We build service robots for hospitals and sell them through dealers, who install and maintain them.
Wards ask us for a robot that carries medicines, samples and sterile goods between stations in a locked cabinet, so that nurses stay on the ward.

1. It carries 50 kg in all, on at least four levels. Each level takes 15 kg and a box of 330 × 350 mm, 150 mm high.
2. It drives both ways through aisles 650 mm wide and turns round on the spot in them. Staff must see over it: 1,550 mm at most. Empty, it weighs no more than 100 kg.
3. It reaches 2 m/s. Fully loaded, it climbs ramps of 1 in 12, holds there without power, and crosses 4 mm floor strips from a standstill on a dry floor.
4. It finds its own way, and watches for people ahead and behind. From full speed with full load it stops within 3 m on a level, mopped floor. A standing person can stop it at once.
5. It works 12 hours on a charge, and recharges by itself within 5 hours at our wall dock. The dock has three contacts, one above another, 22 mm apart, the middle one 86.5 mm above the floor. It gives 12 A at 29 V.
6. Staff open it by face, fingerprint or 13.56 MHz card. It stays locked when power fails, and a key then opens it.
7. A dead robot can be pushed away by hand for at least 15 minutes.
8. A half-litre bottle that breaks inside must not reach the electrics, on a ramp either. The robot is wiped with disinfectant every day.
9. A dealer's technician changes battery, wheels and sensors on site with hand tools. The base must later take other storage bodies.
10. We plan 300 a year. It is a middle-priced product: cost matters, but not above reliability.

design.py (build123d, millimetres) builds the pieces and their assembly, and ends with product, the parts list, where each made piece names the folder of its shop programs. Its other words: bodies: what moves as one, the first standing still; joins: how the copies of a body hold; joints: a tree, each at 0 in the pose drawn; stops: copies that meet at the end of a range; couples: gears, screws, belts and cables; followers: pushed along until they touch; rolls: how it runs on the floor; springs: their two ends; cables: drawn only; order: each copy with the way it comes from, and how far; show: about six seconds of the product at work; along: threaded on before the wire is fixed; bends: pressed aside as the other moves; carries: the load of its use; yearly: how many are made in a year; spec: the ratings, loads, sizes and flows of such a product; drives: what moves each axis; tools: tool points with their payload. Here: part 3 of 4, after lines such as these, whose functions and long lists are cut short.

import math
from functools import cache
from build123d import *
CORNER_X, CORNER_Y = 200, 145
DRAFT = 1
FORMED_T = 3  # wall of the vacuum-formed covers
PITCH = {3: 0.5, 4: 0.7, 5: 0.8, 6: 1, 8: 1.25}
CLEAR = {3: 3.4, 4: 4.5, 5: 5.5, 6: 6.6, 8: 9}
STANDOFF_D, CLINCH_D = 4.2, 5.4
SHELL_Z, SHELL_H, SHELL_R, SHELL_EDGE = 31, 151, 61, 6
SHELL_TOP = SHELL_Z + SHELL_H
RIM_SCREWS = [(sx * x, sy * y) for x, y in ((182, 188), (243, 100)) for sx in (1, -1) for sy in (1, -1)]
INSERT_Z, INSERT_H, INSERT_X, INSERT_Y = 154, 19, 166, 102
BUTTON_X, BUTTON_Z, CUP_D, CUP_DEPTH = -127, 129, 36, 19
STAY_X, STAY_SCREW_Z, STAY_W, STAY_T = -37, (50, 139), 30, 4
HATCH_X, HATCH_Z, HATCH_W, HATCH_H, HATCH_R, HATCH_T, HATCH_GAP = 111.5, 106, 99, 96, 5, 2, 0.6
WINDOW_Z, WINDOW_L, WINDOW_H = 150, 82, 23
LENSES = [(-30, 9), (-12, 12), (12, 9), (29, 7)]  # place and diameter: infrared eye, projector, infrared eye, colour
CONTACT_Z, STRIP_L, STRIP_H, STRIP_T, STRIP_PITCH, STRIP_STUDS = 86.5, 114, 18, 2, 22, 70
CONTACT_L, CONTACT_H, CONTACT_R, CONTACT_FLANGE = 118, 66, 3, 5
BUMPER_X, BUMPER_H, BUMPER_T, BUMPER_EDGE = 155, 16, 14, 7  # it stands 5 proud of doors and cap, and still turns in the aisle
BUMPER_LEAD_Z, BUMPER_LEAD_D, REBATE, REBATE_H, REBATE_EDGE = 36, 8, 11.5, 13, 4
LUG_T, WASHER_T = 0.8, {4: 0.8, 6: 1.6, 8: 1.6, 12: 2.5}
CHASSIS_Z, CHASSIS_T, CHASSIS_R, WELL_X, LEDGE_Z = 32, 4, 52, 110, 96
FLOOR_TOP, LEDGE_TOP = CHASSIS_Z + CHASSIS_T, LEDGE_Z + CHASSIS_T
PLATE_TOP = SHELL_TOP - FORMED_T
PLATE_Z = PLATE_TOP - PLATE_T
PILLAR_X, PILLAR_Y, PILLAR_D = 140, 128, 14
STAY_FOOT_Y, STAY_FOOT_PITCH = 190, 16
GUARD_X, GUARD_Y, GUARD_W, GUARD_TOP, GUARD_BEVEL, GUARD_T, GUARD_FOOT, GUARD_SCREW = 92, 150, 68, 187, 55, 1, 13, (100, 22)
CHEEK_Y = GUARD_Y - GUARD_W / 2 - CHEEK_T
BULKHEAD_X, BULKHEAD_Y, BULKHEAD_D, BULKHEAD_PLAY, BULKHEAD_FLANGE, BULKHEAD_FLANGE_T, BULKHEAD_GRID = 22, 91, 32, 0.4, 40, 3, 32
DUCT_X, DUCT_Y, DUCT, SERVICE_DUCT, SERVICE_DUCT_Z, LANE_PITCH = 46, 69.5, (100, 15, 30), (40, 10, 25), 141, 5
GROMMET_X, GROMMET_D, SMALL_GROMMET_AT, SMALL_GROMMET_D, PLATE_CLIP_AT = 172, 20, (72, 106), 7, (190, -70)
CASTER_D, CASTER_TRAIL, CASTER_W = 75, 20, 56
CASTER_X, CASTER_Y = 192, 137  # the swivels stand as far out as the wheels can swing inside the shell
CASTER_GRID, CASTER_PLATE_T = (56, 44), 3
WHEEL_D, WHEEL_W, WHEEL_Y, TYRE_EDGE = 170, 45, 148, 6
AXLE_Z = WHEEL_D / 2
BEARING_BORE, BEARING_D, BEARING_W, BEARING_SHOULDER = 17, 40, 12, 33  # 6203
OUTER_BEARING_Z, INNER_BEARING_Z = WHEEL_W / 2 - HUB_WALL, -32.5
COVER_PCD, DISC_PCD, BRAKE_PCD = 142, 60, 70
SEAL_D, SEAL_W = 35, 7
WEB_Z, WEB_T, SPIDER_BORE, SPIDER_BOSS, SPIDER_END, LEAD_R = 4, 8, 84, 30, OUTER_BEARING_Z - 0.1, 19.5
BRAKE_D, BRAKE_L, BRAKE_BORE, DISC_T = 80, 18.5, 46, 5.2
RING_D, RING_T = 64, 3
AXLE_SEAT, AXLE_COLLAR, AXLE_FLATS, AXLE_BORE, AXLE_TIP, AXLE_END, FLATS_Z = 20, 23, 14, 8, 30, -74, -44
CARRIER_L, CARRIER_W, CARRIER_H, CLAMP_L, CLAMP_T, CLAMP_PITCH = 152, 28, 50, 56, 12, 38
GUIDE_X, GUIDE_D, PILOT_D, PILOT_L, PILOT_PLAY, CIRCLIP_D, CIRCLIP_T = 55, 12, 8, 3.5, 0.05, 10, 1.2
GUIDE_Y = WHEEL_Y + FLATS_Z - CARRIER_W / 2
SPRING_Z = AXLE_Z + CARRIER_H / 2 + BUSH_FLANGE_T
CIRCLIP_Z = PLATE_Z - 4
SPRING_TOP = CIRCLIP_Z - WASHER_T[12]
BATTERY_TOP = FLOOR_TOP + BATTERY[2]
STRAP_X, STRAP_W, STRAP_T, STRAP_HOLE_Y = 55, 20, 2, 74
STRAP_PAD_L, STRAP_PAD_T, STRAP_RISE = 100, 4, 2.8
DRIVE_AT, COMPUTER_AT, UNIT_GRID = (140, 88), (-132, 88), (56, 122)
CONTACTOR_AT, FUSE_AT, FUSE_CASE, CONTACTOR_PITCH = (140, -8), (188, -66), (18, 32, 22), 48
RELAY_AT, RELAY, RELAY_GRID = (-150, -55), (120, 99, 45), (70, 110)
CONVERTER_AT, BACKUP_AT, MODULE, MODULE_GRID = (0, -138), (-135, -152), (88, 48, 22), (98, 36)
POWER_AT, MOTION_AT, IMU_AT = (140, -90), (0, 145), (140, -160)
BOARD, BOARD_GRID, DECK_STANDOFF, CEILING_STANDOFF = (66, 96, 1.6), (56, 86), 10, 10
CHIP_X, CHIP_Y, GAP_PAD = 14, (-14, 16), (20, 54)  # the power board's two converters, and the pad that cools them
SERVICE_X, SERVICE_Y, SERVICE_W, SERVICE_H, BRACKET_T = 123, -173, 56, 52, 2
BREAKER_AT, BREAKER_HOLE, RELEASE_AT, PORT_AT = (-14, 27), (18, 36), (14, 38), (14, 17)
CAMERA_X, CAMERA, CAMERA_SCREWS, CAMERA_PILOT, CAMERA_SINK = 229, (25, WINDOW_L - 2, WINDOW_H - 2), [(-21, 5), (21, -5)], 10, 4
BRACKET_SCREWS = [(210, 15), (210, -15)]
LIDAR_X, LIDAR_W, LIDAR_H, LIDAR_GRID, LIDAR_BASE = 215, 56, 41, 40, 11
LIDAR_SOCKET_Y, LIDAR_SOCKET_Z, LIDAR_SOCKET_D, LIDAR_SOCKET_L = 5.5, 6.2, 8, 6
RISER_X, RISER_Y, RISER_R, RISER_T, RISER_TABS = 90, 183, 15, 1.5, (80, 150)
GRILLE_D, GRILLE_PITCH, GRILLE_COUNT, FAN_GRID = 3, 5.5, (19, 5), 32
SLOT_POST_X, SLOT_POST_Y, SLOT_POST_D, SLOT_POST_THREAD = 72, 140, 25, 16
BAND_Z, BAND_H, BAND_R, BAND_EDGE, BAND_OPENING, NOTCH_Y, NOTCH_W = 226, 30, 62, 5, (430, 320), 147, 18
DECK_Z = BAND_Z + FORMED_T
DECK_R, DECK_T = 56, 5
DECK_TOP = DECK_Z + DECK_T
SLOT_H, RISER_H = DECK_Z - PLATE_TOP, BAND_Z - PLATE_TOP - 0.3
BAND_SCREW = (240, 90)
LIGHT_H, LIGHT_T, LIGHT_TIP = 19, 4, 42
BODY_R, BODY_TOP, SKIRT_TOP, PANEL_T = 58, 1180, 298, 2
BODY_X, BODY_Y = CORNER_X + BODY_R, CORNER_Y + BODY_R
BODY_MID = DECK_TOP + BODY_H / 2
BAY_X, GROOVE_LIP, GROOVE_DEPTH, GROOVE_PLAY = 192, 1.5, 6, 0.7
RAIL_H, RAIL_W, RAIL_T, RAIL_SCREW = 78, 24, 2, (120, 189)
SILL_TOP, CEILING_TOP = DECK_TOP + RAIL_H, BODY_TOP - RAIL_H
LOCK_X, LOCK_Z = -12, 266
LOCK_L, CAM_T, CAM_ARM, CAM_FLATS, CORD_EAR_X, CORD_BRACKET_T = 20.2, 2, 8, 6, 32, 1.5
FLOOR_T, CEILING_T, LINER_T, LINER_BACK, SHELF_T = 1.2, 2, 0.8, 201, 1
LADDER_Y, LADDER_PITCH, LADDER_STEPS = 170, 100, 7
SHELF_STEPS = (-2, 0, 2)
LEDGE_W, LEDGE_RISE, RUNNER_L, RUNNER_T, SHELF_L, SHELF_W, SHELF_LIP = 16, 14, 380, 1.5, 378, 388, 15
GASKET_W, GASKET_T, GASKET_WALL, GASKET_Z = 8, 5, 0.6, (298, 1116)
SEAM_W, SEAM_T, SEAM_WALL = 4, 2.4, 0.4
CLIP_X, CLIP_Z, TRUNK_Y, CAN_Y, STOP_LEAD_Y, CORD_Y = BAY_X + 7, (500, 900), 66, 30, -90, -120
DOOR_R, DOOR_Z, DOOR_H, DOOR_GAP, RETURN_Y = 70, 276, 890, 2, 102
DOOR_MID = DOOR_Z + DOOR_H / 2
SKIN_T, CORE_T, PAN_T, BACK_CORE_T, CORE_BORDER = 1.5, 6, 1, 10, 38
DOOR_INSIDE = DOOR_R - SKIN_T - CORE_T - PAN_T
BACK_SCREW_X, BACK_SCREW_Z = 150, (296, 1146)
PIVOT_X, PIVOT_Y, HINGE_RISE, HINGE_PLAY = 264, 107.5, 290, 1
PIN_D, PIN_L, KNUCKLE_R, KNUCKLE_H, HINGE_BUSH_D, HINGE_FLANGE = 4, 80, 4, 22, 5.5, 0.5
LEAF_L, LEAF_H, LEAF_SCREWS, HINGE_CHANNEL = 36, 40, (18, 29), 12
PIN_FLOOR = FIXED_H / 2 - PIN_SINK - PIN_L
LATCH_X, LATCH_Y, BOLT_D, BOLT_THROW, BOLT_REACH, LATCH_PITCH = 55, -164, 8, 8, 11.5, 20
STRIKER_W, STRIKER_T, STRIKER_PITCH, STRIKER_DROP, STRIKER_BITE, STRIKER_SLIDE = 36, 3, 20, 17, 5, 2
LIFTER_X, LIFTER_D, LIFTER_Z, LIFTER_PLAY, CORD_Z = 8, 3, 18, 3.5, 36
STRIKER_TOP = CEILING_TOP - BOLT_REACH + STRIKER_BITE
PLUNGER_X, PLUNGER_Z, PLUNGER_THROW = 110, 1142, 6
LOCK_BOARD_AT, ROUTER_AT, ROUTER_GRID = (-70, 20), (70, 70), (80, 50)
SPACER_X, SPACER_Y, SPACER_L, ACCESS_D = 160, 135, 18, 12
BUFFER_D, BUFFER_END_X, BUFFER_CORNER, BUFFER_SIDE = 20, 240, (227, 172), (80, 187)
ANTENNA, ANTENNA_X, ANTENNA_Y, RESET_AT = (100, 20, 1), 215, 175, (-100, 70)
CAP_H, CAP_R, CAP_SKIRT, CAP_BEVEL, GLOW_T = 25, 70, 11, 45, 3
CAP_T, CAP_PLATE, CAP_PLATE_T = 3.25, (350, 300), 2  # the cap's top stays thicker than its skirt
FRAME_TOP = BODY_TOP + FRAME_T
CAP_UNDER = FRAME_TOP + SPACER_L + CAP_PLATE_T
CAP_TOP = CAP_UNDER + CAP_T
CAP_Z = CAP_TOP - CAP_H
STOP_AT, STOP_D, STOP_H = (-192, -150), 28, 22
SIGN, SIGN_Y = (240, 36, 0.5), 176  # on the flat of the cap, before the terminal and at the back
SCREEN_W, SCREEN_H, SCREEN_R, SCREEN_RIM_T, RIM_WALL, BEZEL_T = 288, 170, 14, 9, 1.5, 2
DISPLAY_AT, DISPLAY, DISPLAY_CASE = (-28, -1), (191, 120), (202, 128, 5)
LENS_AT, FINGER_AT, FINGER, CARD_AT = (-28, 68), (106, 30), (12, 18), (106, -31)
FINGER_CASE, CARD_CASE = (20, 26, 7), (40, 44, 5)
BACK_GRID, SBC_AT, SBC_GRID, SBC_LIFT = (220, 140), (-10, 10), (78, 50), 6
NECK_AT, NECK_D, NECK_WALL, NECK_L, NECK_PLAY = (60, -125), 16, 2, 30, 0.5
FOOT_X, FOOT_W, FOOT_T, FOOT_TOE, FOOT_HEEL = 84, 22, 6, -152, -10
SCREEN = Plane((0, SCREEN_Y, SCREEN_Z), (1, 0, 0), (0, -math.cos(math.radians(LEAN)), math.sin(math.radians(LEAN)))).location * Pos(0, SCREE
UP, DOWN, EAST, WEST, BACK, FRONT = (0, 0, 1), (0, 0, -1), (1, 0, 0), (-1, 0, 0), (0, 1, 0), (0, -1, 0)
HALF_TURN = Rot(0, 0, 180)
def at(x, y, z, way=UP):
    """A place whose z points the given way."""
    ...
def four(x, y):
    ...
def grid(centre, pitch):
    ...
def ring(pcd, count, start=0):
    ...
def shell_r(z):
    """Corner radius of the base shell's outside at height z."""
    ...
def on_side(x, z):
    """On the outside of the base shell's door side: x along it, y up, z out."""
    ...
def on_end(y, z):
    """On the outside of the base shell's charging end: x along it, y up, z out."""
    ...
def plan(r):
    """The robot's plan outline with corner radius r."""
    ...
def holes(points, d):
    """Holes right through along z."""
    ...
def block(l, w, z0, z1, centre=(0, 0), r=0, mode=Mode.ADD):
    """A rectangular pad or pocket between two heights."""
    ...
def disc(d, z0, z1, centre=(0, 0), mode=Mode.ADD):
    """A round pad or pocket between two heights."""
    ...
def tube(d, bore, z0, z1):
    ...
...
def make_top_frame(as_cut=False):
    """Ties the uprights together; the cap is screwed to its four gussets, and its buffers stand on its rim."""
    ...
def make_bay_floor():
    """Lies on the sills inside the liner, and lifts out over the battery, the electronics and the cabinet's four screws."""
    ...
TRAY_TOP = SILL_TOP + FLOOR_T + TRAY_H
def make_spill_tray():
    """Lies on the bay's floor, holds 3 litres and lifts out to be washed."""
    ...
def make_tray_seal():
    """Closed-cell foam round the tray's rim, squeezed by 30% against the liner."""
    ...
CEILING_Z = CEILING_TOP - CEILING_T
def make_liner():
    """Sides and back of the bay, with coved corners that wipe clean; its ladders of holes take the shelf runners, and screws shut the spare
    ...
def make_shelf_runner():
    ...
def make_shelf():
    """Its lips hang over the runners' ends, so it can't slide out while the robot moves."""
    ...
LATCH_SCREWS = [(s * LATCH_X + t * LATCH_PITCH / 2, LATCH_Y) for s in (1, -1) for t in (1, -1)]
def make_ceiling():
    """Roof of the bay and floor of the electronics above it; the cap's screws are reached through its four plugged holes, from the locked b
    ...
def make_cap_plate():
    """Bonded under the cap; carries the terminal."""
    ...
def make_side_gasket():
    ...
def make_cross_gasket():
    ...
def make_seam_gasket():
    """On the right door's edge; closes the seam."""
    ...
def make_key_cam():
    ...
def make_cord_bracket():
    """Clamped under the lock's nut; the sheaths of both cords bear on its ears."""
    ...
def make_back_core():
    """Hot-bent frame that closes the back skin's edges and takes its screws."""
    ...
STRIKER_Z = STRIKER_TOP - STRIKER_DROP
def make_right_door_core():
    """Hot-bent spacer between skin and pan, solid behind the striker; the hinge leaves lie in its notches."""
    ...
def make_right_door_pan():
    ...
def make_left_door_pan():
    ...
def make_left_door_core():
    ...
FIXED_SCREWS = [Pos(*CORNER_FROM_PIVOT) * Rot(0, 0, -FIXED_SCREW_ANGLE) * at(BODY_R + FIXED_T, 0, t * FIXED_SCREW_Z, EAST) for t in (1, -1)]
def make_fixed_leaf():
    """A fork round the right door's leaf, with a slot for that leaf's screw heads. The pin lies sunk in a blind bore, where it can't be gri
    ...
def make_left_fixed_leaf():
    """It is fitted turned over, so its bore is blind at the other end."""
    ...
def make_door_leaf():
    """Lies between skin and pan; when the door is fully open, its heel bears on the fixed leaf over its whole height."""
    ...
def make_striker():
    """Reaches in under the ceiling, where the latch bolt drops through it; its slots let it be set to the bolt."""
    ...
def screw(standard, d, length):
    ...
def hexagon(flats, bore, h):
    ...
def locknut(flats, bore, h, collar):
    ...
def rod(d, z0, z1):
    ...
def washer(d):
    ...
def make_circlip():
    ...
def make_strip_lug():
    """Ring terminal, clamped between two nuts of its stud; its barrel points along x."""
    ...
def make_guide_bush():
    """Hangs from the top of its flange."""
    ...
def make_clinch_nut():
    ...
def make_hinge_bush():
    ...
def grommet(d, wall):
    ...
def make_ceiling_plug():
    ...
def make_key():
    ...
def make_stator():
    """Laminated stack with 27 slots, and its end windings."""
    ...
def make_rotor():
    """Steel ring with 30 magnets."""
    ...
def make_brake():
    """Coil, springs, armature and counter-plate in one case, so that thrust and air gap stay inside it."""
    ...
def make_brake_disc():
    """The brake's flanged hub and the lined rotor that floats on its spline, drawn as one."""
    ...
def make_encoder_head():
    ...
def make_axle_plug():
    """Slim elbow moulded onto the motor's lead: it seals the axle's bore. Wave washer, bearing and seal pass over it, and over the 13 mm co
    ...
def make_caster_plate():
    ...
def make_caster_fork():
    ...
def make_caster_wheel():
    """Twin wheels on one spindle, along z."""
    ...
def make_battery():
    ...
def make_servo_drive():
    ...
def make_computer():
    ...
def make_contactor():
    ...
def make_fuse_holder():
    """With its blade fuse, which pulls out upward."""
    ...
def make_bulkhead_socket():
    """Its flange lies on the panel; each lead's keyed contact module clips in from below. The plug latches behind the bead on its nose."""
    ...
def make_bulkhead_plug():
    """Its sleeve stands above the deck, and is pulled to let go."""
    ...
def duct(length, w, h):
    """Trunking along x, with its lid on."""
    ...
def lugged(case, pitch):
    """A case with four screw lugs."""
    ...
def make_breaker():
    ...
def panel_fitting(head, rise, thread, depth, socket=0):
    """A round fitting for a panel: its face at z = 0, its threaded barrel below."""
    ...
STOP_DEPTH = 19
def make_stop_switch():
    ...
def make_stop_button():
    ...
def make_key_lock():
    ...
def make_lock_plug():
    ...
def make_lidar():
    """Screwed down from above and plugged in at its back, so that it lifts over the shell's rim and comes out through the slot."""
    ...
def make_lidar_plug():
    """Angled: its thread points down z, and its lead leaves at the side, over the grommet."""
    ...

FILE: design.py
def make_depth_camera():
    """Looks along z. It goes in and comes out through its window's opening, and is screwed on from the front."""
    with BuildPart() as camera:
        with BuildSketch():
            SlotOverall(CAMERA[1], CAMERA[2])
        extrude(amount=CAMERA[0])
        for x, d in LENSES:
            disc(d, CAMERA[0] - 1.5, CAMERA[0], (x, 0), Mode.SUBTRACT)
        disc(CAMERA_PILOT, -4, 0)  # its socket
        with Locations(*[(x, y, CAMERA[0]) for x, y in CAMERA_SCREWS]):
            CounterBoreHole(CLEAR[3] / 2, 3, CAMERA_SINK)
    return camera.part


def square_frame(bore):
    """The 40 mm frame of the fan and of the loudspeaker."""
    with BuildPart() as frame:
        block(40, 40, -10, 0, r=3)
        disc(bore, -8, 0, mode=Mode.SUBTRACT)
        holes(grid((0, 0), (FAN_GRID, FAN_GRID)), CLEAR[3])
    return frame.part


def make_fan():
    with BuildPart() as fan:
        add(square_frame(37))
        disc(18, -8, -1)
        with PolarLocations(13.5, 7):
            Hole(4)
    return fan.part


def cased(l, w, h, r=2):
    with BuildPart() as case:
        block(l, w, 0, h, r=r)
    return case.part


def make_imu():
    with BuildPart() as imu:
        block(36, 22, 0, 2, r=3)
        block(20, 22, 2, 12)
        holes(IMU_SCREWS, CLEAR[3])
    return imu.part


def make_bumper_switch():
    with BuildPart() as ribbon:
        extrude(plan(SHELL_R + REBATE - 0.2), REBATE_H - REBATE_EDGE, taper=DRAFT)
        add(shell_form(), mode=Mode.SUBTRACT)
        split(bisect_by=Plane.YZ.offset(BUMPER_X + 5))
    return ribbon.part


def make_cable_clip():
    """Its eye runs along y."""
    with BuildPart() as clip:
        block(20, 20, 0, 2, r=2)
        block(11, 8, 2, 13)
        with Locations(at(0, 0, CLIP_X - BAY_X, BACK)):
            Hole(3.7)
    return clip.part


def make_led_bar():
    with BuildPart() as bar:
        block(280, 16, -2, 0)
        block(270, 8, 0, 1.6)
    return bar.part


def make_led_tape():
    with BuildPart() as tape:
        extrude(plan(BODY_R + 7), 1.5)
        extrude(plan(BODY_R + 2), 1.5, mode=Mode.SUBTRACT)
    return tape.part


LATCH_H = 48
LIFTER_THROW = BOLT_THROW + LIFTER_PLAY


def make_latch():
    with BuildPart() as latch:
        block(28, 24, 0, LATCH_H, r=2)
        Hole(BOLT_D / 2 + 0.05)
        with Locations(at(14, 0, CORD_Z, EAST)):  # socket for the cord's sheath
            Cylinder(4, 6, align=(Align.CENTER, Align.CENTER, Align.MIN))
        with Locations(at(20, 0, CORD_Z, EAST)):
            CounterBoreHole(1, 2.2, 5, 20 - LIFTER_X)
        disc(LIFTER_D + 0.1, LIFTER_Z, LATCH_H, (LIFTER_X, 0), Mode.SUBTRACT)
        block(5, 2, LIFTER_Z, CORD_Z, (LIFTER_X + 2.5, 0), mode=Mode.SUBTRACT)
        for s in (1, -1):
            disc(3, 0, 8, (s * LATCH_PITCH / 2, 0), Mode.SUBTRACT)
    return latch.part


def make_latch_bolt():
    """Sprung down; the door's striker lifts it by its bevel, the coil by its shank, and the cord's lifter by its head."""
    tip = -BOLT_REACH
    with BuildPart() as bolt:
        disc(BOLT_D, tip, LATCH_H + 3)
        with BuildSketch(Plane.YZ):
            Polygon((BOLT_D / 2 - 1, tip), (-BOLT_D / 2 - 1, tip + BOLT_D), (-BOLT_D / 2 - 1, tip), align=None)
        extrude(amount=BOLT_D, both=True, mode=Mode.SUBTRACT)
        disc(2 * LIFTER_X + 4, LATCH_H, LATCH_H + 3)
    return bolt.part


def make_router():
    with BuildPart() as router:
        block(ROUTER_GRID[0] + 16, ROUTER_GRID[1] + 16, 0, 24, r=3)
        for x in (-30, 0, 30):  # sockets of the Wi-Fi, 4G and LoRa antennas
            disc(8, 24, 32, (x, 20))
        for place in grid((0, 0), ROUTER_GRID):
            disc(3, 0, 8, place, Mode.SUBTRACT)
    return router.part


def behind_bezel(case, face):
    """A module bonded behind the bezel, with a face that stands flush in its window."""
    with BuildPart() as module:
        block(case[0], case[1], -BEZEL_T - case[2], -BEZEL_T, r=3)
        if face:
            block(*face, -BEZEL_T, 0, r=1)
    return module.part


def make_face_camera():
    with BuildPart() as camera:
        block(30, 8, -SCREEN_RIM_T - 4, -SCREEN_RIM_T)
        disc(4.8, -SCREEN_RIM_T, -0.3)
    return camera.part


def make_display_computer():
    with BuildPart() as computer:
        block(SBC_GRID[0] + 8, SBC_GRID[1] + 8, 0, 1.6, r=3)
        holes(grid((0, 0), SBC_GRID), 3.2)
        block(26, 26, 1.6, 10, (-8, 0))
        block(12, 36, 1.6, 9, (SBC_GRID[0] / 2 - 2, 0))
    return computer.part


# ---------------------------------------------------------------- places

HUBS = [end * Pos(0, WHEEL_Y, AXLE_Z) * Rot(-90, 0, 0) for end in ENDS]  # left, right
CARRIERS = [end * Pos(0, GUIDE_Y, AXLE_Z) for end in ENDS]
GUIDES = four(GUIDE_X, GUIDE_Y)
CASTERS = four(CASTER_X, CASTER_Y)
CAMERAS = [end * at(CAMERA_X, 0, WINDOW_Z, EAST) for end in ENDS]
GRILLES = [end * at(0, -RISER_Y, PLATE_TOP + RISER_H / 2, FRONT) for end in ENDS]
SERVICE = at(SERVICE_X, SERVICE_Y, LEDGE_TOP, FRONT)
CONTACTS = on_end(0, CONTACT_Z)
HATCH = on_side(HATCH_X, HATCH_Z)
SENSOR_Y = 125
SENSORS = [end * Pos(CORNER_X + shell_r(INSERT_Z) - FORMED_T, s * SENSOR_Y, INSERT_Z) * at(0, 0, 0, WEST) for end in ENDS for s in (-1, 1)]
STOPS = [Pos(*STOP_AT, CAP_TOP), on_side(BUTTON_X, BUTTON_Z) * Pos(0, 0, -FORMED_T - CUP_DEPTH)]  # cap, base
# Right front, left front, left back, right back: a corner piece turned over serves the other hand
CORNERS = [Pos(CORNER_X, -CORNER_Y), Pos(-CORNER_X, -CORNER_Y) * Rot(0, 180, 0), Pos(-CORNER_X, CORNER_Y) * HALF_TURN, Pos(CORNER_X, CORNER_Y) * Rot(180, 0, 0)]
HANDS = (1, -1)  # right door, left door
HINGES, LEAVES = ([Pos(s * PIVOT_X, -PIVOT_Y, z) * Rot(0, 90 - 90 * s, 0) for s in HANDS for z in heights] for heights in (HINGE_Z, LEAF_Z))
BUSHES = [at(s * PIVOT_X, -PIVOT_Y, z, way) for s in HANDS for z in LEAF_Z for way in (UP, DOWN)]
LATCHES = [Pos(s * LATCH_X, LATCH_Y, CEILING_TOP) * end for s, end in zip(HANDS, ENDS)]
DOOR_FACE = -CORNER_Y - DOOR_INSIDE
STRIKER_PLACES = [at(s * LATCH_X + t * STRIKER_PITCH / 2, DOOR_FACE, STRIKER_Z, BACK) for s in HANDS for t in (1, -1)]
PLUNGERS = [at(s * PLUNGER_X, -BODY_Y, PLUNGER_Z, FRONT) for s in HANDS]
LOCK = at(LOCK_X, -BODY_Y, LOCK_Z, FRONT)
RUNNERS = [end * Pos(BAY_X - LINER_T, 0, BODY_MID + step * LADDER_PITCH) for step in SHELF_STEPS for end in ENDS]
SHELF_Z = [BODY_MID + step * LADDER_PITCH + LEDGE_RISE for step in SHELF_STEPS]
BACK_PLACES = [at(s * BACK_SCREW_X, BODY_Y, z, FRONT) for z in BACK_SCREW_Z for s in (1, -1)]
BOARDS = [Pos(*POWER_AT, DECK_Z + DECK_STANDOFF), Pos(*MOTION_AT, DECK_Z + DECK_STANDOFF) * Rot(0, 0, 90), Pos(*LOCK_BOARD_AT, CEILING_Z + CEILING_STANDOFF)]  # power, motion, lock
STRIP_NUT_Z = -FORMED_T - CONTACT_FLANGE - WASHER_T[4]
LUGS = [CONTACTS * at(*STRIP_STUD_PLACES[n], STRIP_NUT_Z - 3.2, DOWN) for n in (0, 2, 4)]  # plus, pilot, minus
RESET = Pos(*RESET_AT, CAP_TOP)
ANTENNAS = [Pos(x, y, CAP_UNDER - ANTENNA[2]) * Rot(0, 0, turn) for x, y, turn in ((-ANTENNA_X, 0, 90), (0, ANTENNA_Y, 0), (ANTENNA_X, 0, 90))]
BLANKS = [end * at(BAY_X - LINER_T, s * LADDER_Y, BODY_MID + z, WEST) for end in ENDS for s in (1, -1) for z in LADDER if z / LADDER_PITCH not in SHELF_STEPS]
SBC_Z = BACK_FLOOR + SBC_LIFT
SBC = SCREEN * Pos(*SBC_AT, SBC_Z)
PANEL_X = BODY_X - GROOVE_LIP - GROOVE_PLAY / 2
RAILS = [end * Pos(0, -BODY_Y, z) for end in ENDS for z in (DECK_TOP, CEILING_TOP)]  # sill, header, and the same at the back
RAIL_NUTS = [rail * at(s * RAIL_SCREW[0], BODY_Y - RAIL_SCREW[1], z, way) for rail in RAILS for z, way in ((RAIL_T, UP), (RAIL_H - RAIL_T, DOWN)) for s in (1, -1)]
CLIPS = [at(s * BAY_X, y, z, (s, 0, 0)) for s, y in ((1, TRUNK_Y), (-1, TRUNK_Y), (-1, CAN_Y), (-1, STOP_LEAD_Y), (1, CORD_Y), (-1, CORD_Y)) for z in CLIP_Z]
PLATE_CLIPS = [end * at(*PLATE_CLIP_AT, PLATE_Z, DOWN) for end in ENDS]
DRIVE_SOCKETS = [end * Pos(-BULKHEAD_X, BULKHEAD_Y, GUARD_TOP + GUARD_T) for end in ENDS]  # left, right
SENSOR_SOCKETS = [end * Pos(BULKHEAD_X, BULKHEAD_Y, PLATE_TOP) for end in ENDS]  # left for the charging end, right for the other
LIDAR_SOCKETS = [end * at(LIDAR_X - LIDAR_W / 2, s * LIDAR_SOCKET_Y, PLATE_TOP + LIDAR_SOCKET_Z, WEST) for end in ENDS for s in (-1, 1)]  # data, fields
SERVICE_DUCT_Y = -CHEEK_Y + SERVICE_DUCT[1] / 2
BUFFERS = [(BUFFER_END_X, 0), (-BUFFER_END_X, 0), *four(*BUFFER_CORNER), *four(*BUFFER_SIDE)]


def each(shape, places):
    return [place * shape for place in places]


def level(points, z, way=UP):
    return [at(x, y, z, way) for x, y in points]


def on(places, points, z=0, way=UP):
    return [place * spot for place in places for spot in level(points, z, way)]


def button(d, length):
    return screw("ISO7380", d, length)


if __name__ == "__main__":
    inner_ring, outer_ring = tube(24.4, BEARING_BORE, 0, BEARING_W), tube(BEARING_D, 24.8, 0, BEARING_W)
    bearing_places = [hub * Pos(0, 0, z) for hub in HUBS for z in (OUTER_BEARING_Z, INNER_BEARING_Z)]
    assembly = Compound(children=[
        # Chassis
        Pos(0, 0, CHASSIS_Z) * make_chassis(),  # Chassis-1
        *each(make_caster_plate(), level(CASTERS, 0)),  # Caster plate
        *each(make_caster_fork(), level(CASTERS, 0)),  # Caster fork
        *each(make_caster_wheel(), [at(x + CASTER_TRAIL, y, CASTER_D / 2, BACK) for x, y in CASTERS]),  # Caster wheel
        *each(make_end_stay(), on(ENDS, [(0, 0)], LEDGE_Z)),  # End stay
        *each(rod(6, 0, 16), level(CASTER_STUDS + END_STAY_STUDS, LEDGE_TOP, DOWN)),  # Ledge stud
        *each(locknut(10, 6, 5.2, 1.8), level(CASTER_STUDS, LEDGE_Z - CASTER_PLATE_T, DOWN) + level(END_STAY_STUDS, LEDGE_Z - STAY_T, DOWN)),  # Ledge nut
        *each(make_pillar(), level(four(PILLAR_X, PILLAR_Y), LEDGE_TOP)),  # Pillar
        *each(button(5, 16), level(four(PILLAR_X, PILLAR_Y), LEDGE_Z, DOWN)),  # Pillar foot screw
        *each(screw("ISO10642", 5, 16), level(four(PILLAR_X, PILLAR_Y), PLATE_TOP)),  # Pillar head screw
        *each(make_side_stay(), [end * Pos(STAY_X, -STAY_FOOT_Y, FLOOR_TOP) for end in ENDS]),  # Side stay
        *each(button(4, 8), level(STAY_FOOT_SCREWS, CHASSIS_Z, DOWN)),  # Stay screw
        *each(make_wheel_guard(), on(ENDS, [(0, GUARD_Y)], FLOOR_TOP)),  # Wheel guard
        *each(button(4, 6), level(GUARD_SCREWS, FLOOR_TOP + GUARD_T)),  # Guard screw
        *each(make_inner_cheek(), on(ENDS, [(0, CHEEK_Y)], FLOOR_TOP)),  # Inner cheek
        *each(make_outer_cheek(), on(ENDS, [(0, GUARD_Y + GUARD_W / 2)], FLOOR_TOP)),  # Outer cheek
        # Cable ways and bulkhead connectors
        *each(duct(*DUCT), on(ENDS, [(DUCT_X, DUCT_Y)], PLATE_Z - DUCT[2] / 2)),  # Cable duct
        Pos(DUCT_X, SERVICE_DUCT_Y, SERVICE_DUCT_Z) * duct(*SERVICE_DUCT),  # Service duct-1
        *each(make_bulkhead_socket(), DRIVE_SOCKETS),  # Drive socket
        *each(make_bulkhead_plug(), DRIVE_SOCKETS),  # Drive plug
        *each(make_bulkhead_socket(), SENSOR_SOCKETS),  # Sensor socket
        *each(make_bulkhead_plug(), SENSOR_SOCKETS),  # Sensor plug
        *each(button(3, 8), on(DRIVE_SOCKETS + SENSOR_SOCKETS, BULKHEAD_SCREWS, BULKHEAD_FLANGE_T)),  # Socket screw
        # Suspension
        *each(make_guide_post(), level(GUIDES, FLOOR_TOP)),  # Guide post
        *each(button(6, 16), level(GUIDES, CHASSIS_Z - WASHER_T[6], DOWN) + level(GUIDES, PLATE_TOP + WASHER_T[6])),  # Guide screw
        *each(washer(6), level(GUIDES, CHASSIS_Z, DOWN) + level(GUIDES, PLATE_TOP)),  # Guide washer
        *each(make_drop_stop(), level(GUIDES, FLOOR_TOP)),  # Drop stop
        *each(make_bump_stop(), level(GUIDES, SPRING_TOP)),  # Bump stop
        *each(washer(12), level(GUIDES, SPRING_TOP)),  # Spring washer
        *each(make_circlip(), level(GUIDES, CIRCLIP_Z)),  # Circlip
        *each(make_spring(), level(GUIDES, SPRING_Z)),  # Spring
        *each(make_carrier(), CARRIERS),  # Carrier
        *each(make_guide_bush(), level(GUIDES, SPRING_Z)),  # Guide bush
        *each(screw("ISO4762", 4, 10), on(CARRIERS, BUSH_SCREWS, SPRING_Z - AXLE_Z - 4)),  # Bush screw
        *each(make_axle_clamp(), on(CARRIERS, [(0, 0)], -AXLE_FLATS / 2)),  # Axle clamp
        *each(screw("ISO4762", 8, 30), on(CARRIERS, [(s * CLAMP_PITCH / 2, 0) for s in (1, -1)], -AXLE_FLATS / 2 - CLAMP_T, DOWN)),  # Clamp screw
        # Hub drives
        *each(make_axle(), HUBS),  # Axle
        *each(make_key(), HUBS),  # Key
        *each(make_axle_plug(), HUBS),  # Axle plug
        *each(make_stator_hub(), HUBS),  # Stator hub
        *each(make_stator(), HUBS),  # Stator
        *each(make_rotor(), HUBS),  # Rotor
        *each(make_brake(), HUBS),  # Brake
        *each(make_brake_disc(), HUBS),  # Brake disc
        *each(button(4, 16), on(HUBS, ring(BRAKE_PCD, 3), WEB_Z + WEB_T)),  # Brake screw
        *each(button(4, 10), on(HUBS, ring(DISC_PCD, 3), COVER_Z, DOWN)),  # Disc screw
        *each(make_encoder_head(), HUBS),  # Encoder head
        *each(tube(RING_D, RING_D - 16, RING_Z, RING_Z + RING_T), HUBS),  # Encoder ring
        *each(make_hub_shell(), HUBS),  # Hub shell
        *each(make_hub_cover(), HUBS),  # Hub cover
        *each(button(4, 12), on(HUBS, ring(COVER_PCD, 6), COVER_Z, DOWN)),  # Cover screw
        *each(inner_ring, bearing_places),  # Bearing inner ring
        *each(outer_ring, bearing_places),  # Bearing outer ring
        *each(tube(AXLE_COLLAR, BEARING_BORE + 0.3, COVER_FACE, COLLAR_Z), HUBS),  # Wave washer
        *each(tube(SEAL_D, BEARING_BORE, SEAL_Z, SEAL_Z + SEAL_W), HUBS),  # Lip seal
        *each(make_tyre(), HUBS),  # Tyre
        # Battery and electronics
        Pos(0, 0, FLOOR_TOP) * make_battery(),  # Battery-1
        *each(make_battery_pad(), on(ENDS, [(0, 0)], FLOOR_TOP)),  # Battery pad
        *each(make_battery_strap(), level([(STRAP_X, 0), (-STRAP_X, 0)], DECK_TOP)),  # Battery strap
        *each(make_strap_pad(), level([(STRAP_X, 0), (-STRAP_X, 0)], BATTERY_TOP + STRAP_RISE)),  # Strap pad
        *each(button(4, 6), level(four(STRAP_X, STRAP_HOLE_Y), DECK_TOP + STRAP_T)),  # Strap screw
        Pos(*DRIVE_AT, DECK_TOP) * make_servo_drive(),  # Servo drive-1
        Pos(*CONTACTOR_AT, DECK_TOP) * make_contactor(),  # Contactor-1
        Pos(*FUSE_AT, DECK_TOP) * make_fuse_holder(),  # Fuse holder-1
        Pos(*COMPUTER_AT, DECK_TOP) * make_computer(),  # Computer-1
        Pos(*RELAY_AT, DECK_TOP) * lugged(RELAY, RELAY_GRID),  # Safety relay-1
        Pos(*CONVERTER_AT, DECK_TOP) * lugged(MODULE, MODULE_GRID),  # Converter-1
        Pos(*BACKUP_AT, DECK_TOP) * lugged(MODULE, MODULE_GRID),  # Release pack-1
        *each(button(4, 6), level(UNIT_PLACES, DECK_TOP + 2)),  # Unit screw
        Pos(*IMU_AT, DECK_TOP) * make_imu(),  # Inertial sensor-1
        *each(button(3, 6), level(IMU_PLACES, DECK_TOP + 2)),  # Sensor screw
        BOARDS[0] * make_power_board(),  # Power board-1
        BOARDS[0] * Pos(CHIP_X, sum(CHIP_Y) / 2, DECK_T - DECK_STANDOFF) * cased(*GAP_PAD, DECK_STANDOFF - DECK_T),  # Thermal pad-1
        BOARDS[1] * make_motion_board(),  # Motion board-1
        BOARDS[2] * make_lock_board(),  # Lock board-1
        *each(tube(STANDOFF_D, 3, 0, DECK_STANDOFF), on(BOARDS[:2], BOARD_SCREWS, -DECK_STANDOFF)),  # Tray standoff
        *each(tube(STANDOFF_D, 3, 0, CEILING_STANDOFF), on(BOARDS[2:], BOARD_SCREWS, -CEILING_STANDOFF)),  # Ceiling standoff
        *each(button(3, 6), on(BOARDS, BOARD_SCREWS, BOARD[2])),  # Board screw
        Pos(SERVICE_X, SERVICE_Y, LEDGE_TOP) * make_service_panel(),  # Service panel-1
        *each(button(4, 6), level(SERVICE_PLACES, LEDGE_TOP + BRACKET_T)),  # Service screw
        SERVICE * Pos(*BREAKER_AT) * make_breaker(),  # Breaker-1
        SERVICE * Pos(*RELEASE_AT) * panel_fitting(14, 2, 12, 20, 8.1),  # Release switch-1
        SERVICE * Pos(*RELEASE_AT) * rod(8, -6, 4.5),  # Release button-1
        SERVICE * Pos(*PORT_AT) * panel_fitting(15, 2, 12, 20, 8),  # Service port-1

        *each(hexagon(18, 12, 6), on([SERVICE], [RELEASE_AT, PORT_AT], -BRACKET_T - 6) + on([LOCK * Pos(0, 0, -CORD_BRACKET_T), *PLUNGERS], [(0, 0)], -RAIL_T - 6) + [RESET * Pos(0, 0, -CAP_T - 6)]),  # Panel nut
        # Base cover
        Pos(0, 0, SHELL_Z) * make_base_shell(),  # Base shell-1
        Pos(0, 0, PLATE_Z) * make_top_plate(),  # Top plate-1
        *each(button(4, 8), level(RIM_SCREWS, SHELL_TOP)),  # Rim screw
        *each(button(4, 8), [end * on_side(STAY_X, z) for end in ENDS for z in STAY_SCREW_Z]),  # Shell screw
        *each(make_corner_insert(), [Pos(0, 0, INSERT_Z) * corner for corner in CORNERS]),  # Corner insert
        *each(cased(20, 12, 8), SENSORS),  # Corner sensor
        HATCH * make_hatch(),  # Hatch-1
        HATCH * Pos(0, 0, -FORMED_T) * make_hatch_frame(),  # Hatch frame-1
        *each(rod(6, 0, 4), on([HATCH], MAGNETS, -HATCH_T - 4)),  # Magnet
        on_side(BUTTON_X, BUTTON_Z) * Pos(0, 0, -FORMED_T) * make_button_cup(),  # Button cup-1
        *each(make_stop_switch(), STOPS),  # Stop switch
        *each(make_stop_button(), STOPS),  # Stop button
        *each(hexagon(24, 16, 8), [STOPS[0] * Pos(0, 0, -CAP_T - 8), STOPS[1] * Pos(0, 0, -FORMED_T - 8)]),  # Large panel nut
        CONTACTS * make_contact_block(),  # Contact block-1
        *each(make_charging_strip(), on([CONTACTS], STRIP_ROWS, 0.5)),  # Charging strip
        *each(rod(4, 0, 20), on([CONTACTS], STRIP_STUD_PLACES, 0.5, DOWN)),  # Strip stud
        *each(washer(4), on([CONTACTS], STRIP_STUD_PLACES, STRIP_NUT_Z)),  # Strip washer
        *each(hexagon(7, 4, 3.2), on([CONTACTS], STRIP_STUD_PLACES, STRIP_NUT_Z, DOWN) + on(LUGS, [(0, 0)], LUG_T + 0.5)),  # Strip nut
        *each(make_strip_lug(), LUGS),  # Strip lug
        *each(tube(9, 4.3, 0, 0.5), on(LUGS, [(0, 0)], LUG_T)),  # Lug washer
        *each(make_camera_window(), [end * on_end(0, WINDOW_Z) for end in ENDS]),  # Camera window
        *each(make_depth_camera(), CAMERAS),  # Depth camera
        *each(make_camera_bracket(), on(ENDS, [(CAMERA_X, 0)], PLATE_Z)),  # Camera bracket
        *each(screw("ISO4762", 3, 25), on(CAMERAS, CAMERA_SCREWS, CAMERA[0] - CAMERA_SINK)),  # Camera screw
        *each(make_bumper(), on(ENDS, [(0, 0)], SHELL_Z)),  # Bumper
        *each(make_bumper_switch(), on(ENDS, [(0, 0)], SHELL_Z)),  # Bumper switch
        # Lidar slot
        *each(make_lidar(), on(ENDS, [(LIDAR_X, 0)], PLATE_TOP)),  # Lidar
        *each(button(3, 16), on(ENDS, LIDAR_SCREWS, PLATE_TOP + LIDAR_BASE)),  # Lidar screw
        *each(make_lidar_plug(), LIDAR_SOCKETS),  # Lidar plug
        *each(button(4, 6), on(ENDS, BRACKET_SCREWS, PLATE_Z - BRACKET_T, DOWN)),  # Bracket screw
        *each(grommet(GROMMET_D, 2), on(ENDS, [(GROMMET_X, 0)], PLATE_Z)),  # Grommet
        *each(grommet(SMALL_GROMMET_D, 1.5), on(ENDS, [SMALL_GROMMET_AT], PLATE_Z)),  # Small grommet
        *each(make_riser(), on(ENDS, [(0, 0)], PLATE_TOP)),  # Riser
        GRILLES[0] * Pos(0, 0, -RISER_T) * make_fan(),  # Fan-1
        GRILLES[1] * Pos(0, 0, -RISER_T) * square_frame(34),  # Loudspeaker-1
        *each(button(3, 16), on(GRILLES, grid((0, 0), (FAN_GRID, FAN_GRID)))),  # Grille screw
        *each(locknut(5.5, 3, 2.4, 1.6), on(GRILLES, grid((0, 0), (FAN_GRID, FAN_GRID)), -RISER_T - 10, DOWN)),  # Grille nut
        *each(make_slot_post(), level(four(SLOT_POST_X, SLOT_POST_Y), PLATE_TOP)),  # Slot post
        *each(button(8, 16), level(four(SLOT_POST_X, SLOT_POST_Y), PLATE_Z - WASHER_T[8], DOWN) + level(four(SLOT_POST_X, SLOT_POST_Y), DECK_TOP + WASHER_T[8])),  # Post screw
        *each(washer(8), level(four(SLOT_POST_X, SLOT_POST_Y), PLATE_Z, DOWN) + level(four(SLOT_POST_X, SLOT_POST_Y), DECK_TOP)),  # Post washer
        # Cabinet
        Pos(0, 0, DECK_Z) * make_deck(),  # Deck-1
        Pos(0, 0, LIGHT_Z) * make_deck_band(),  # Deck band-1
        *each(button(4, 8), level(four(*BAND_SCREW), BAND_Z, DOWN)),  # Band screw
        *each(make_hinge_upright(), [Pos(0, 0, BODY_MID) * corner * Rot(180, 0, 0) for corner in CORNERS[:2]]),  # Hinge upright
        *each(make_upright(), [Pos(0, 0, BODY_MID) * corner * Rot(180, 0, 0) for corner in CORNERS[2:]]),  # Upright
        *each(button(6, 16), level(PORT_PLACES, DECK_Z, DOWN) + level(PORT_PLACES, FRAME_TOP)),  # Upright screw
        RAILS[0] * make_front_sill(),  # Front sill-1
        RAILS[1] * make_front_header(),  # Front header-1
        *each(make_back_rail(), RAILS[2:]),  # Back rail
        *each(make_clinch_nut(), RAIL_NUTS),  # Rail nut
        *each(button(4, 12), level(four(*RAIL_SCREW), BAND_Z, DOWN)),  # Sill screw
        *each(button(4, 8), level(four(*RAIL_SCREW), FRAME_TOP)),  # Header screw
        *each(make_end_skirt(), [end * at(PANEL_X, 0, (DECK_TOP + SKIRT_TOP) / 2, EAST) for end in ENDS]),  # End skirt
        *each(make_end_panel(), [end * at(PANEL_X, 0, SKIRT_TOP + PANEL_H / 2, EAST) for end in ENDS]),  # End panel
        *each(make_led_bar(), [end * at(PANEL_X - PANEL_T, 0, LIGHT_Z + LIGHT_H / 2, EAST) for end in ENDS]),  # LED bar
        *each(make_light_strip(), [Pos(0, 0, LIGHT_Z) * corner for corner in CORNERS[::2]]),  # Light strip
        Pos(0, 0, DOOR_MID) * CORNERS[2] * make_back_skin(),  # Back skin-1
        Pos(0, 0, DOOR_MID) * CORNERS[2] * make_back_core(),  # Back core-1
        *each(tube(5, 4, -8, 0), BACK_PLACES),  # Back insert
        *each(button(4, 8), on(BACK_PLACES, [(0, 0)], RAIL_T)),  # Back screw
        Pos(0, 0, BODY_TOP) * make_top_frame(),  # Top frame-1
        # Cargo bay
        Pos(0, 0, SILL_TOP) * make_bay_floor(),  # Bay floor-1
        Pos(0, 0, TRAY_TOP) * make_spill_tray(),  # Spill tray-1
        Pos(0, 0, TRAY_TOP) * make_tray_seal(),  # Tray seal-1
        Pos(0, 0, BODY_MID) * make_liner(),  # Liner-1
        *each(make_cable_clip(), CLIPS + PLATE_CLIPS),  # Cable clip
        Pos(0, 0, CEILING_Z) * make_ceiling(),  # Ceiling-1
        *each(make_ceiling_plug(), level(four(SPACER_X, SPACER_Y), CEILING_Z)),  # Ceiling plug
        *each(button(4, 6), level(four(*RAIL_SCREW), SILL_TOP + FLOOR_T) + level(four(*RAIL_SCREW), CEILING_Z, DOWN)),  # Bay screw
        *each(make_shelf_runner(), RUNNERS),  # Shelf runner
        *each(button(4, 8), [runner * at(-RUNNER_T, s * LADDER_Y, 0, WEST) for runner in RUNNERS for s in (1, -1)]),  # Runner screw
        *each(button(4, 6), BLANKS),  # Blank screw
        *each(make_shelf(), [Pos(0, 0, z) for z in SHELF_Z]),  # Shelf
        *each(make_side_gasket(), [Pos(s * (BAY_X + GASKET_W / 2), -BODY_Y - GASKET_T / 2, sum(GASKET_Z) / 2) for s in HANDS]),  # Side gasket
        *each(make_cross_gasket(), [Pos(0, -BODY_Y - GASKET_T / 2, z + s * GASKET_W / 2) * Rot(0, 90, 0) for z, s in zip(GASKET_Z, (1, -1))]),  # Cross gasket
        # Doors
        *each(make_door_skin(), [Pos(0, 0, DOOR_MID) * corner for corner in CORNERS[:2]]),  # Door skin
        Pos(CORNER_X, -CORNER_Y, DOOR_MID) * make_right_door_core(),  # Right door core-1
        Pos(-CORNER_X, -CORNER_Y, DOOR_MID) * make_left_door_core(),  # Left door core-1
        Pos(CORNER_X, -CORNER_Y, DOOR_MID) * make_right_door_pan(),  # Right door pan-1
        Pos(-CORNER_X, -CORNER_Y, DOOR_MID) * make_left_door_pan(),  # Left door pan-1
        *each(make_fixed_leaf(), HINGES[:2]),  # Fixed leaf
        *each(make_left_fixed_leaf(), HINGES[2:]),  # Left fixed leaf
        *each(screw("ISO10642", 4, 10), [hinge * place for hinge in HINGES for place in FIXED_SCREWS]),  # Hinge screw
        *each(rod(PIN_D, 0, PIN_L), [Pos(s * PIVOT_X, -PIVOT_Y, z + PIN_FLOOR) for s in HANDS for z in HINGE_Z]),  # Hinge pin
        *each(make_door_leaf(), LEAVES),  # Door leaf
        *each(make_hinge_bush(), on(BUSHES, [(0, 0)], -LEAF_H / 2)),  # Hinge bush
        *each(button(4, 6), [leaf * at(DOOR_INSIDE - PIVOT[0], -v, 0, WEST) for leaf in LEAVES for v in LEAF_SCREWS]),  # Leaf screw
        *each(make_striker(), [Pos(s * LATCH_X, DOOR_FACE, STRIKER_TOP) for s in HANDS]),  # Striker
        *each(make_clinch_nut(), on(STRIKER_PLACES, [(0, 0)], -PAN_T, DOWN)),  # Striker nut
        *each(button(4, 8), on(STRIKER_PLACES, [(0, 0)], STRIKER_T)),  # Striker screw
        Pos((DOOR_GAP - SEAM_T) / 2, -BODY_Y - GASKET_T - SEAM_W / 2, sum(GASKET_Z) / 2) * Rot(0, 0, -90) * make_seam_gasket(),  # Seam gasket-1
        # Locks and top bay
        *each(make_latch(), LATCHES),  # Latch
        *each(rod(LIFTER_D, LIFTER_Z, LATCH_H - LIFTER_PLAY), on(LATCHES, [(LIFTER_X, 0)])),  # Latch lifter
        *each(make_latch_bolt(), [Pos(s * LATCH_X, LATCH_Y, CEILING_TOP) for s in HANDS]),  # Latch bolt
        Pos(*ROUTER_AT, CEILING_TOP) * make_router(),  # Router-1
        *each(cased(*ANTENNA), ANTENNAS),  # Antenna
        *each(button(3, 8), level(LATCH_SCREWS + grid(ROUTER_AT, ROUTER_GRID), CEILING_Z, DOWN)),  # Ceiling screw
        *each(panel_fitting(16, 1.5, 12, 30, 6.1), PLUNGERS),  # Ejector
        *each(rod(6, -13, DOOR_INSIDE - BODY_R), PLUNGERS),  # Ejector pin
        LOCK * make_key_lock(),  # Key lock-1
        LOCK * make_lock_plug(),  # Lock plug-1
        LOCK * Pos(0, 0, -LOCK_L) * make_key_cam(),  # Key cam-1
        LOCK * at(0, 0, -LOCK_L - CAM_T, DOWN) * washer(4),  # Cam washer-1
        LOCK * at(0, 0, -LOCK_L - CAM_T - WASHER_T[4], DOWN) * button(4, 8),  # Cam screw-1
        LOCK * Pos(0, 0, -RAIL_T) * make_cord_bracket(),  # Cord bracket-1
        # Cap and terminal
        Pos(0, 0, CAP_Z) * make_cap(),  # Cap-1
        *each(cased(*SIGN), on(ENDS, [(0, -SIGN_Y)], CAP_TOP)),  # Lean sign
        RESET * panel_fitting(14, 2, 12, 20, 8.1),  # Reset switch-1
        RESET * rod(8, -6, 4.5),  # Reset button-1
        Pos(0, 0, CAP_Z - GLOW_T) * make_glow_ring(),  # Glow ring-1
        Pos(0, 0, CAP_Z) * make_led_tape(),  # LED tape-1
        Pos(0, 0, CAP_UNDER - CAP_PLATE_T) * make_cap_plate(),  # Cap plate-1
        *each(rod(4, 0, 12), level(four(SPACER_X, SPACER_Y), CAP_UNDER, DOWN)),  # Cap stud
        *each(hexagon(8, 4, SPACER_L), level(four(SPACER_X, SPACER_Y), FRAME_TOP)),  # Cap spacer
        *each(button(4, 10), level(four(SPACER_X, SPACER_Y), BODY_TOP, DOWN)),  # Cap screw
        *each(rod(BUFFER_D, 0, CAP_UNDER - FRAME_TOP), level(BUFFERS, FRAME_TOP)),  # Cap buffer
        Pos(0, FOOT_TOE, CAP_TOP) * make_stand_fascia(),  # Stand fascia-1
        *each(make_screen_foot(), [Pos(s * FOOT_X, 0, CAP_TOP) for s in (1, -1)]),  # Screen foot
        *each(button(5, 16), level(FOOT_PLACES, CAP_UNDER - CAP_PLATE_T, DOWN)),  # Foot screw
        Pos(*NECK_AT, CAP_UNDER - 2 * CAP_PLATE_T) * make_cable_neck(),  # Cable neck-1
        SCREEN * make_screen_back(),  # Screen back-1
        *each(button(4, 10), on([SCREEN], FOOT_FACE_PLACES, BACK_FLOOR)),  # Gusset screw
        SBC * make_display_computer(),  # Display computer-1
        *each(tube(4, 3, -4, 0), on([SBC], grid((0, 0), SBC_GRID)) + on([SCREEN], grid((0, 0), BACK_GRID), -SCREEN_RIM_T, DOWN)),  # Terminal insert
        *each(button(3, 6), on([SBC], grid((0, 0), SBC_GRID), 1.6)),  # Computer screw
        SCREEN * make_screen_rim(),  # Screen rim-1
        SCREEN * make_bezel(),  # Bezel-1
        *each(screw("ISO4762", 3, 8), on([SCREEN], grid((0, 0), BACK_GRID), -SCREEN_RIM_T - 3, DOWN)),  # Terminal screw
        SCREEN * Pos(*DISPLAY_AT) * behind_bezel(DISPLAY_CASE, DISPLAY),  # Display-1
        SCREEN * Pos(*FINGER_AT) * behind_bezel(FINGER_CASE, FINGER),  # Fingerprint reader-1
        SCREEN * Pos(*CARD_AT) * behind_bezel(CARD_CASE, None),  # Card reader-1
        SCREEN * Pos(*LENS_AT) * make_face_camera(),  # Face camera-1
    ])


# ---------------------------------------------------------------- parts list

WHITE, DARK, BLACK = "#d6d6e0 paint", "#555c63 paint", "black paint"
STEEL, SHEET_STEEL, STAINLESS = "mild steel S235", "steel DC01", "stainless steel 304"
ALUMINIUM, SHEET_ALUMINIUM = "aluminium 6061-T6", "aluminium 5052-H32"


def made(material, finish, *names, **more):
    return {name: {"folder": name.lower().replace(" ", "_"), "material": material, "finish": finish, **more} for name in names}


def standard(part, *names, finish=None):
    return {name: {"bought": part, **({"finish": finish} if finish else {})} for name in names}


def unit(part, grams, finish="black plastic", threads=(), **more):
    return {"bought": part, "grams": grams, "finish": finish, **({"threads": list(threads)} if threads else {}), **more}


def female(d, points, z0, z1):
    return [{"male": False, "d": d, "pitch": PITCH[d], "from": [x, y, z0], "to": [x, y, z1]} for x, y in points]


def barrel(d, depth):
    return [{"male": True, "d": d, "pitch": 1, "from": [0, 0, 0], "to": [0, 0, -depth]}]


CASTER = "twin-wheel swivel plate castor 75 mm, polyurethane, double ball race, 80 kg"
MOTOR = "frameless outer-rotor BLDC motor 24 V 200 W 6 Nm with Hall sensors and thermistor"
# Both brakes give 141 N: enough for the loaded robot on 5 degrees (117 N), and too little to lift the empty one's casters (166 N)
BRAKE = "slim spring-applied brake 24 V 6 Nm 12 W, with counter-plate and a rotor that floats on its splined hub"
STOP = "emergency stop button 16 mm, latching, 2 NC, 24 V 2 A"
RELEASE = "latching push button M12, two changeover contacts, 24 V 2 A"
RESET_BUTTON = "push button M12, 24 V 2 A"
LATCH = "solenoid bolt latch 12 V 10 W with Bowden release, locked without power, opens under 50 N side load"
EJECTOR = "sprung door ejector M12, 6 N, with door switch 12 V"
KEY_LOCK = "quarter-turn cam lock M12, double-D barrel 10.6 across flats, with a double-flat tail"
DRIVE_CONNECTOR = "keyed push-pull modular connector d32, touch-proof, 5 power contacts 40 A and 23 signal contacts"
SENSOR_CONNECTOR = "keyed push-pull modular connector d32, 2 power contacts 16 A, 2 shielded data modules and 30 signal contacts"

# Every screw that has no locknut has a dry locking patch; hub bearings and ball bushings are sealed and greased for life
PIECES = {
    **made(STEEL, BLACK, "Chassis"),
    **made(STEEL, "zinc steel", "Side stay", "End stay", "Pillar", "Axle clamp"),
    **made(STEEL, "blackened steel", "Slot post"),
    **made("hardened shaft steel", "chrome", "Guide post"),
    **made("steel C45", "blackened steel", "Axle"),
    **made("spring steel", "blackened steel", "Spring"),
    **made("rubber NR", "black rubber", "Drop stop", "Tyre"),
    **made("TPU", "black rubber", "Bump stop"),
    **made("rubber EPDM", "black rubber", "Bumper", "Battery pad"),
    **made("foam", "dark grey rubber", "Tray seal", "Strap pad"),
    **made("rubber EPDM", "dark grey rubber", "Side gasket", "Cross gasket", "Seam gasket", flexible=True),
    **made(ALUMINIUM, "aluminium", "Carrier", "Stator hub", "Deck", "Top frame", "Fixed leaf", "Left fixed leaf", "Door leaf"),
    **made(ALUMINIUM, "black anodised aluminium", "Hub shell", "Hub cover", "Cable neck"),
    **made(ALUMINIUM, BLACK, "Top plate", "Screen foot"),
    **made("aluminium 6063-T6", DARK, "Upright", "Hinge upright"),
    **made(SHEET_ALUMINIUM, DARK, "End panel", "End skirt"),
    **made(SHEET_ALUMINIUM, WHITE, "Door skin", "Back skin", "Right door pan", "Left door pan"),
    **made(SHEET_ALUMINIUM, "aluminium", "Ceiling", "Cap plate", "Stand fascia"),
    **made(SHEET_STEEL, "zinc steel", "Battery strap", "Camera bracket", "Wheel guard", "Inner cheek", "Outer cheek", "Key cam", "Cord bracket"),
    **made(SHEET_STEEL, BLACK, "Riser", "Service panel"),
    **made(SHEET_STEEL, DARK, "Front sill", "Front header", "Back rail"),
    **made(SHEET_STEEL, WHITE, "Hatch"),
    **made(STAINLESS, "stainless steel", "Bay floor", "Liner", "Shelf", "Shelf runner", "Striker"),
    **made("copper", "copper", "Charging strip"),
    **made("ABS V0", "#d6d6e0 plastic", "Base shell", "Deck band", "Spill tray"),
    **made("ABS V0", "#d9dade paint", "Screen rim"),
    **made("ABS V0", "#c4c4ce plastic", "Cap"),
    **made("ABS", "#d6d6e0 plastic", "Right door core", "Left door core", "Back core", "Hatch frame"),
    **made("ABS V0", "#a9adb8 plastic", "Contact block"),
    **made("ABS", "black plastic", "Button cup"),
    **made("acrylic", "#8b9099 plastic", "Corner insert"),
    **made("acrylic", "#39444a plastic", "Camera window"),
    **made("acrylic", "#4cc3e0 plastic", "Light strip"),
    **made("acrylic", "#5c8fc4 plastic", "Glow ring"),
    **made("acrylic", "#23272d plastic", "Bezel"),
    **made("PC-ABS V0", "black plastic", "Screen back"),
    **made("FR4", "green", "Power board", "Motion board", "Lock board"),
    **standard("ISO7380 M3x6", "Board screw", "Sensor screw", "Computer screw"),
    **standard("ISO7380 M3x8", "Ceiling screw", "Socket screw"),
    **standard("ISO4762 M3x25", "Camera screw"),
    **standard("ISO7380 M3x16", "Grille screw", "Lidar screw", finish="blackened steel"),
    **standard("ISO4762 M3x8", "Terminal screw"),
    **standard("ISO7380 M4x6", "Unit screw", "Service screw", "Bay screw", "Leaf screw", "Strap screw", "Guard screw", "Blank screw", "Bracket screw"),
    **standard("ISO7380 M4x8", "Stay screw", "Cam screw", "Band screw", "Header screw", "Back screw", "Runner screw", "Striker screw"),
    **standard("ISO7380 M4x8", "Rim screw", "Shell screw", finish="blackened steel"),
    **standard("ISO7380 M4x10", "Disc screw", "Cap screw", "Gusset screw"),
    **standard("ISO7380 M4x12", "Cover screw", "Sill screw"),
    **standard("ISO7380 M4x16", "Brake screw"),
    **standard("ISO10642 M4x10", "Hinge screw"),
    **standard("ISO7380 M5x16", "Pillar foot screw", "Foot screw"),
    **standard("ISO10642 M5x16", "Pillar head screw", finish="blackened steel"),
    **standard("ISO7380 M6x16", "Guide screw", "Upright screw"),
    **standard("ISO7380 M8x16", "Post screw"),
    **standard("ISO4762 M8x30", "Clamp screw"),
    **standard("ISO4762 M4x10", "Bush screw"),
    **standard("ISO7089 M4", "Strip washer", "Cam washer"),
    **standard("ISO7089 M6", "Guide washer"),
    **standard("ISO7089 M8", "Post washer"),
    **standard("ISO7089 M12", "Spring washer"),
    **standard("DIN137 M4", "Lug washer"),
    **standard("DIN6799 10", "Circlip"),
    **standard("ISO4032 M4", "Strip nut"),
    **standard("ISO10511 M3", "Grille nut"),
    **standard("ISO7040 M6", "Ledge nut"),
    **standard("ISO4035 M12x1", "Panel nut"),
    **standard("ISO4035 M16x1", "Large panel nut"),
    **standard("STUD M4x20", "Strip stud", finish="copper"),
    **standard("STUD M4x12", "Cap stud"),
    **standard("STUD M6x16", "Ledge stud"),
    **standard("STANDOFF M3x10", "Tray standoff", "Ceiling standoff"),

    **standard("CLINCH M4", "Striker nut", "Rail nut"),
    **standard("INSERT M4x8", "Back insert"),
    **standard("INSERT M3x4", "Terminal insert"),
    **standard("MAGNET 6x4", "Magnet"),
    **standard("BEARING 6203", "Bearing inner ring", "Bearing outer ring"),
    "Key": unit("parallel key DIN 6885 A 6x6x12", 3, "steel", material="steel"),
    "Lip seal": unit("radial shaft seal 17x35x7 NBR", 9, "black rubber", material="rubber NBR"),
    "Hinge pin": unit("hardened and ground stainless pin 4x80 with an air-release flat", 8, "steel", material="stainless steel 420"),
    "Hinge bush": unit("flanged steel-backed PTFE plain bush 4x5.5x18, 250 MPa", 1.6, "steel", material="steel"),
    "Guide bush": unit("flanged linear ball bushing LMH12LUU, sealed, 12x21x57", 105, "steel", material="bearing steel 100Cr6"),
    "Wave washer": unit("wave spring washer 17.3x23, 1.5 high when free, 80 N", 0.7, "blackened steel", material="spring steel"),
    "Strip lug": unit("crimp ring terminal M4 for 2.5 mm2", 1.4, "copper", material="copper"),
    "Grommet": unit("rubber grommet for a 20 mm hole", 2, "black rubber", material="rubber EPDM"),
    "Small grommet": unit("rubber grommet for a 7 mm hole", 0.5, "black rubber", material="rubber EPDM"),
    "Cable duct": unit("self-adhesive cable trunking 15x30 with lid, 100 long", 12, "grey plastic", material="PVC"),
    "Service duct": unit("self-adhesive cable trunking 25x10 with lid, 40 long", 4, "grey plastic", material="PVC"),
    "Drive socket": unit(f"flange socket of a {DRIVE_CONNECTOR}", 45),
    "Drive plug": unit(f"cable plug of a {DRIVE_CONNECTOR}", 65),
    "Sensor socket": unit(f"flange socket of a {SENSOR_CONNECTOR}", 40),
    "Sensor plug": unit(f"cable plug of a {SENSOR_CONNECTOR}", 55),
    "Lidar plug": unit("keyed angled plug M8, moulded onto its lead", 5, threads=barrel(LIDAR_SOCKET_D, LIDAR_SOCKET_L)),
    "Fuse holder": unit("screw-down holder with a blade fuse 32 V 10 A, terminals for 6 mm2", 25),
    "Thermal pad": unit("soft silicone thermal gap pad 20x54x5.5, 3 W/mK, squeezed to 5", 16, "blue rubber", material="silicone"),
    "Ceiling plug": unit("snap-in blanking plug for a 12 mm hole", 0.4, "white plastic", material="PA6"),
    "Cap buffer": unit("self-adhesive rubber buffer 20x20, 70 Shore A", 8, "black rubber", material="rubber EPDM"),
    "Lean sign": unit("self-adhesive laminated sign 240x36, do not lean", 6, "yellow plastic", material="PVC"),
    "Cable clip": unit("self-adhesive cable clip, 2 to 7 mm", 1.5, "white plastic", material="PA6"),
    "Cap spacer": unit("hexagon spacer M4x18, tapped through", 6, "zinc steel", female(4, [(0, 0)], 0, SPACER_L)),
    "Caster plate": unit(CASTER, 200, "zinc steel"),
    "Caster fork": unit(CASTER, 300, "blackened steel"),
    "Caster wheel": unit(CASTER, 220, "black plastic"),
    "Stator": unit(MOTOR, 950, "copper"),
    "Rotor": unit(MOTOR, 390, "steel"),
    "Brake": unit(BRAKE, 440, "zinc steel", female(4, ring(BRAKE_PCD, 3), WEB_Z, WEB_Z - 10)),
    "Brake disc": unit(BRAKE, 90, "dark grey paint", female(4, ring(DISC_PCD, 3), COVER_FACE, COVER_FACE + DISC_T)),
    "Encoder head": unit("magnetic encoder read head 5 V, 4096 counts", 4, "green plastic"),
    "Encoder ring": unit("multipole magnetic encoder ring 64x48x3", 22, "blackened steel"),
    "Axle plug": unit("moulded elbow strain relief d9 for a 7 mm lead", 2),
    "Battery": unit("LiFePO4 battery pack 25.6 V 45 Ah with BMS protection, 40 A fuse, thermistor, charge switch and handle", 10500, "#2a62b8 plastic"),
    "Servo drive": unit("two-channel BLDC servo drive 24 V, 2 x 15 A, 30 A peak, with logic supply, separately fed brake output, two-channel safe stop 1 input and safe torque off", 430, "black anodised aluminium"),
    "Contactor": unit("DC contactor 24 V coil 2 W, 60 A", 140),
    "Computer": unit("fanless navigation computer 12 V 15 W with audio amplifier", 650, "dark grey paint"),
    "Safety relay": unit("configurable safety relay 24 V 5 W with speed monitor for two axes, 45x99x120, on screw lugs: inputs for stop buttons, 8k2 edges, lidar fields, reset, two encoders and their Hall sensors; "
                         "undelayed and delayed two-channel outputs, and field-select outputs", 380, "yellow plastic"),
    "Converter": unit("regulated DC converter 18-36 V to 24 V, 60 W", 190, "aluminium"),
    "Release pack": unit("NiMH backup pack 24 V 0.4 Ah with trickle charger and fuse", 200),
    "Reset switch": unit(RESET_BUTTON, 10, "stainless steel", barrel(12, 20)),
    "Reset button": unit(RESET_BUTTON, 2, "stainless steel"),
    "Breaker": unit("snap-in rocker circuit breaker and main switch 32 V 40 A", 45),
    "Release switch": unit(RELEASE, 10, "stainless steel", barrel(12, 20)),
    "Release button": unit(RELEASE, 2, "stainless steel"),
    "Service port": unit("panel socket M12 for Ethernet", 14, "nickel", barrel(12, 20)),
    "Stop switch": unit(STOP, 10, "#b8bcc4 plastic", barrel(16, STOP_DEPTH)),
    "Stop button": unit(STOP, 5, "#a3202a plastic"),
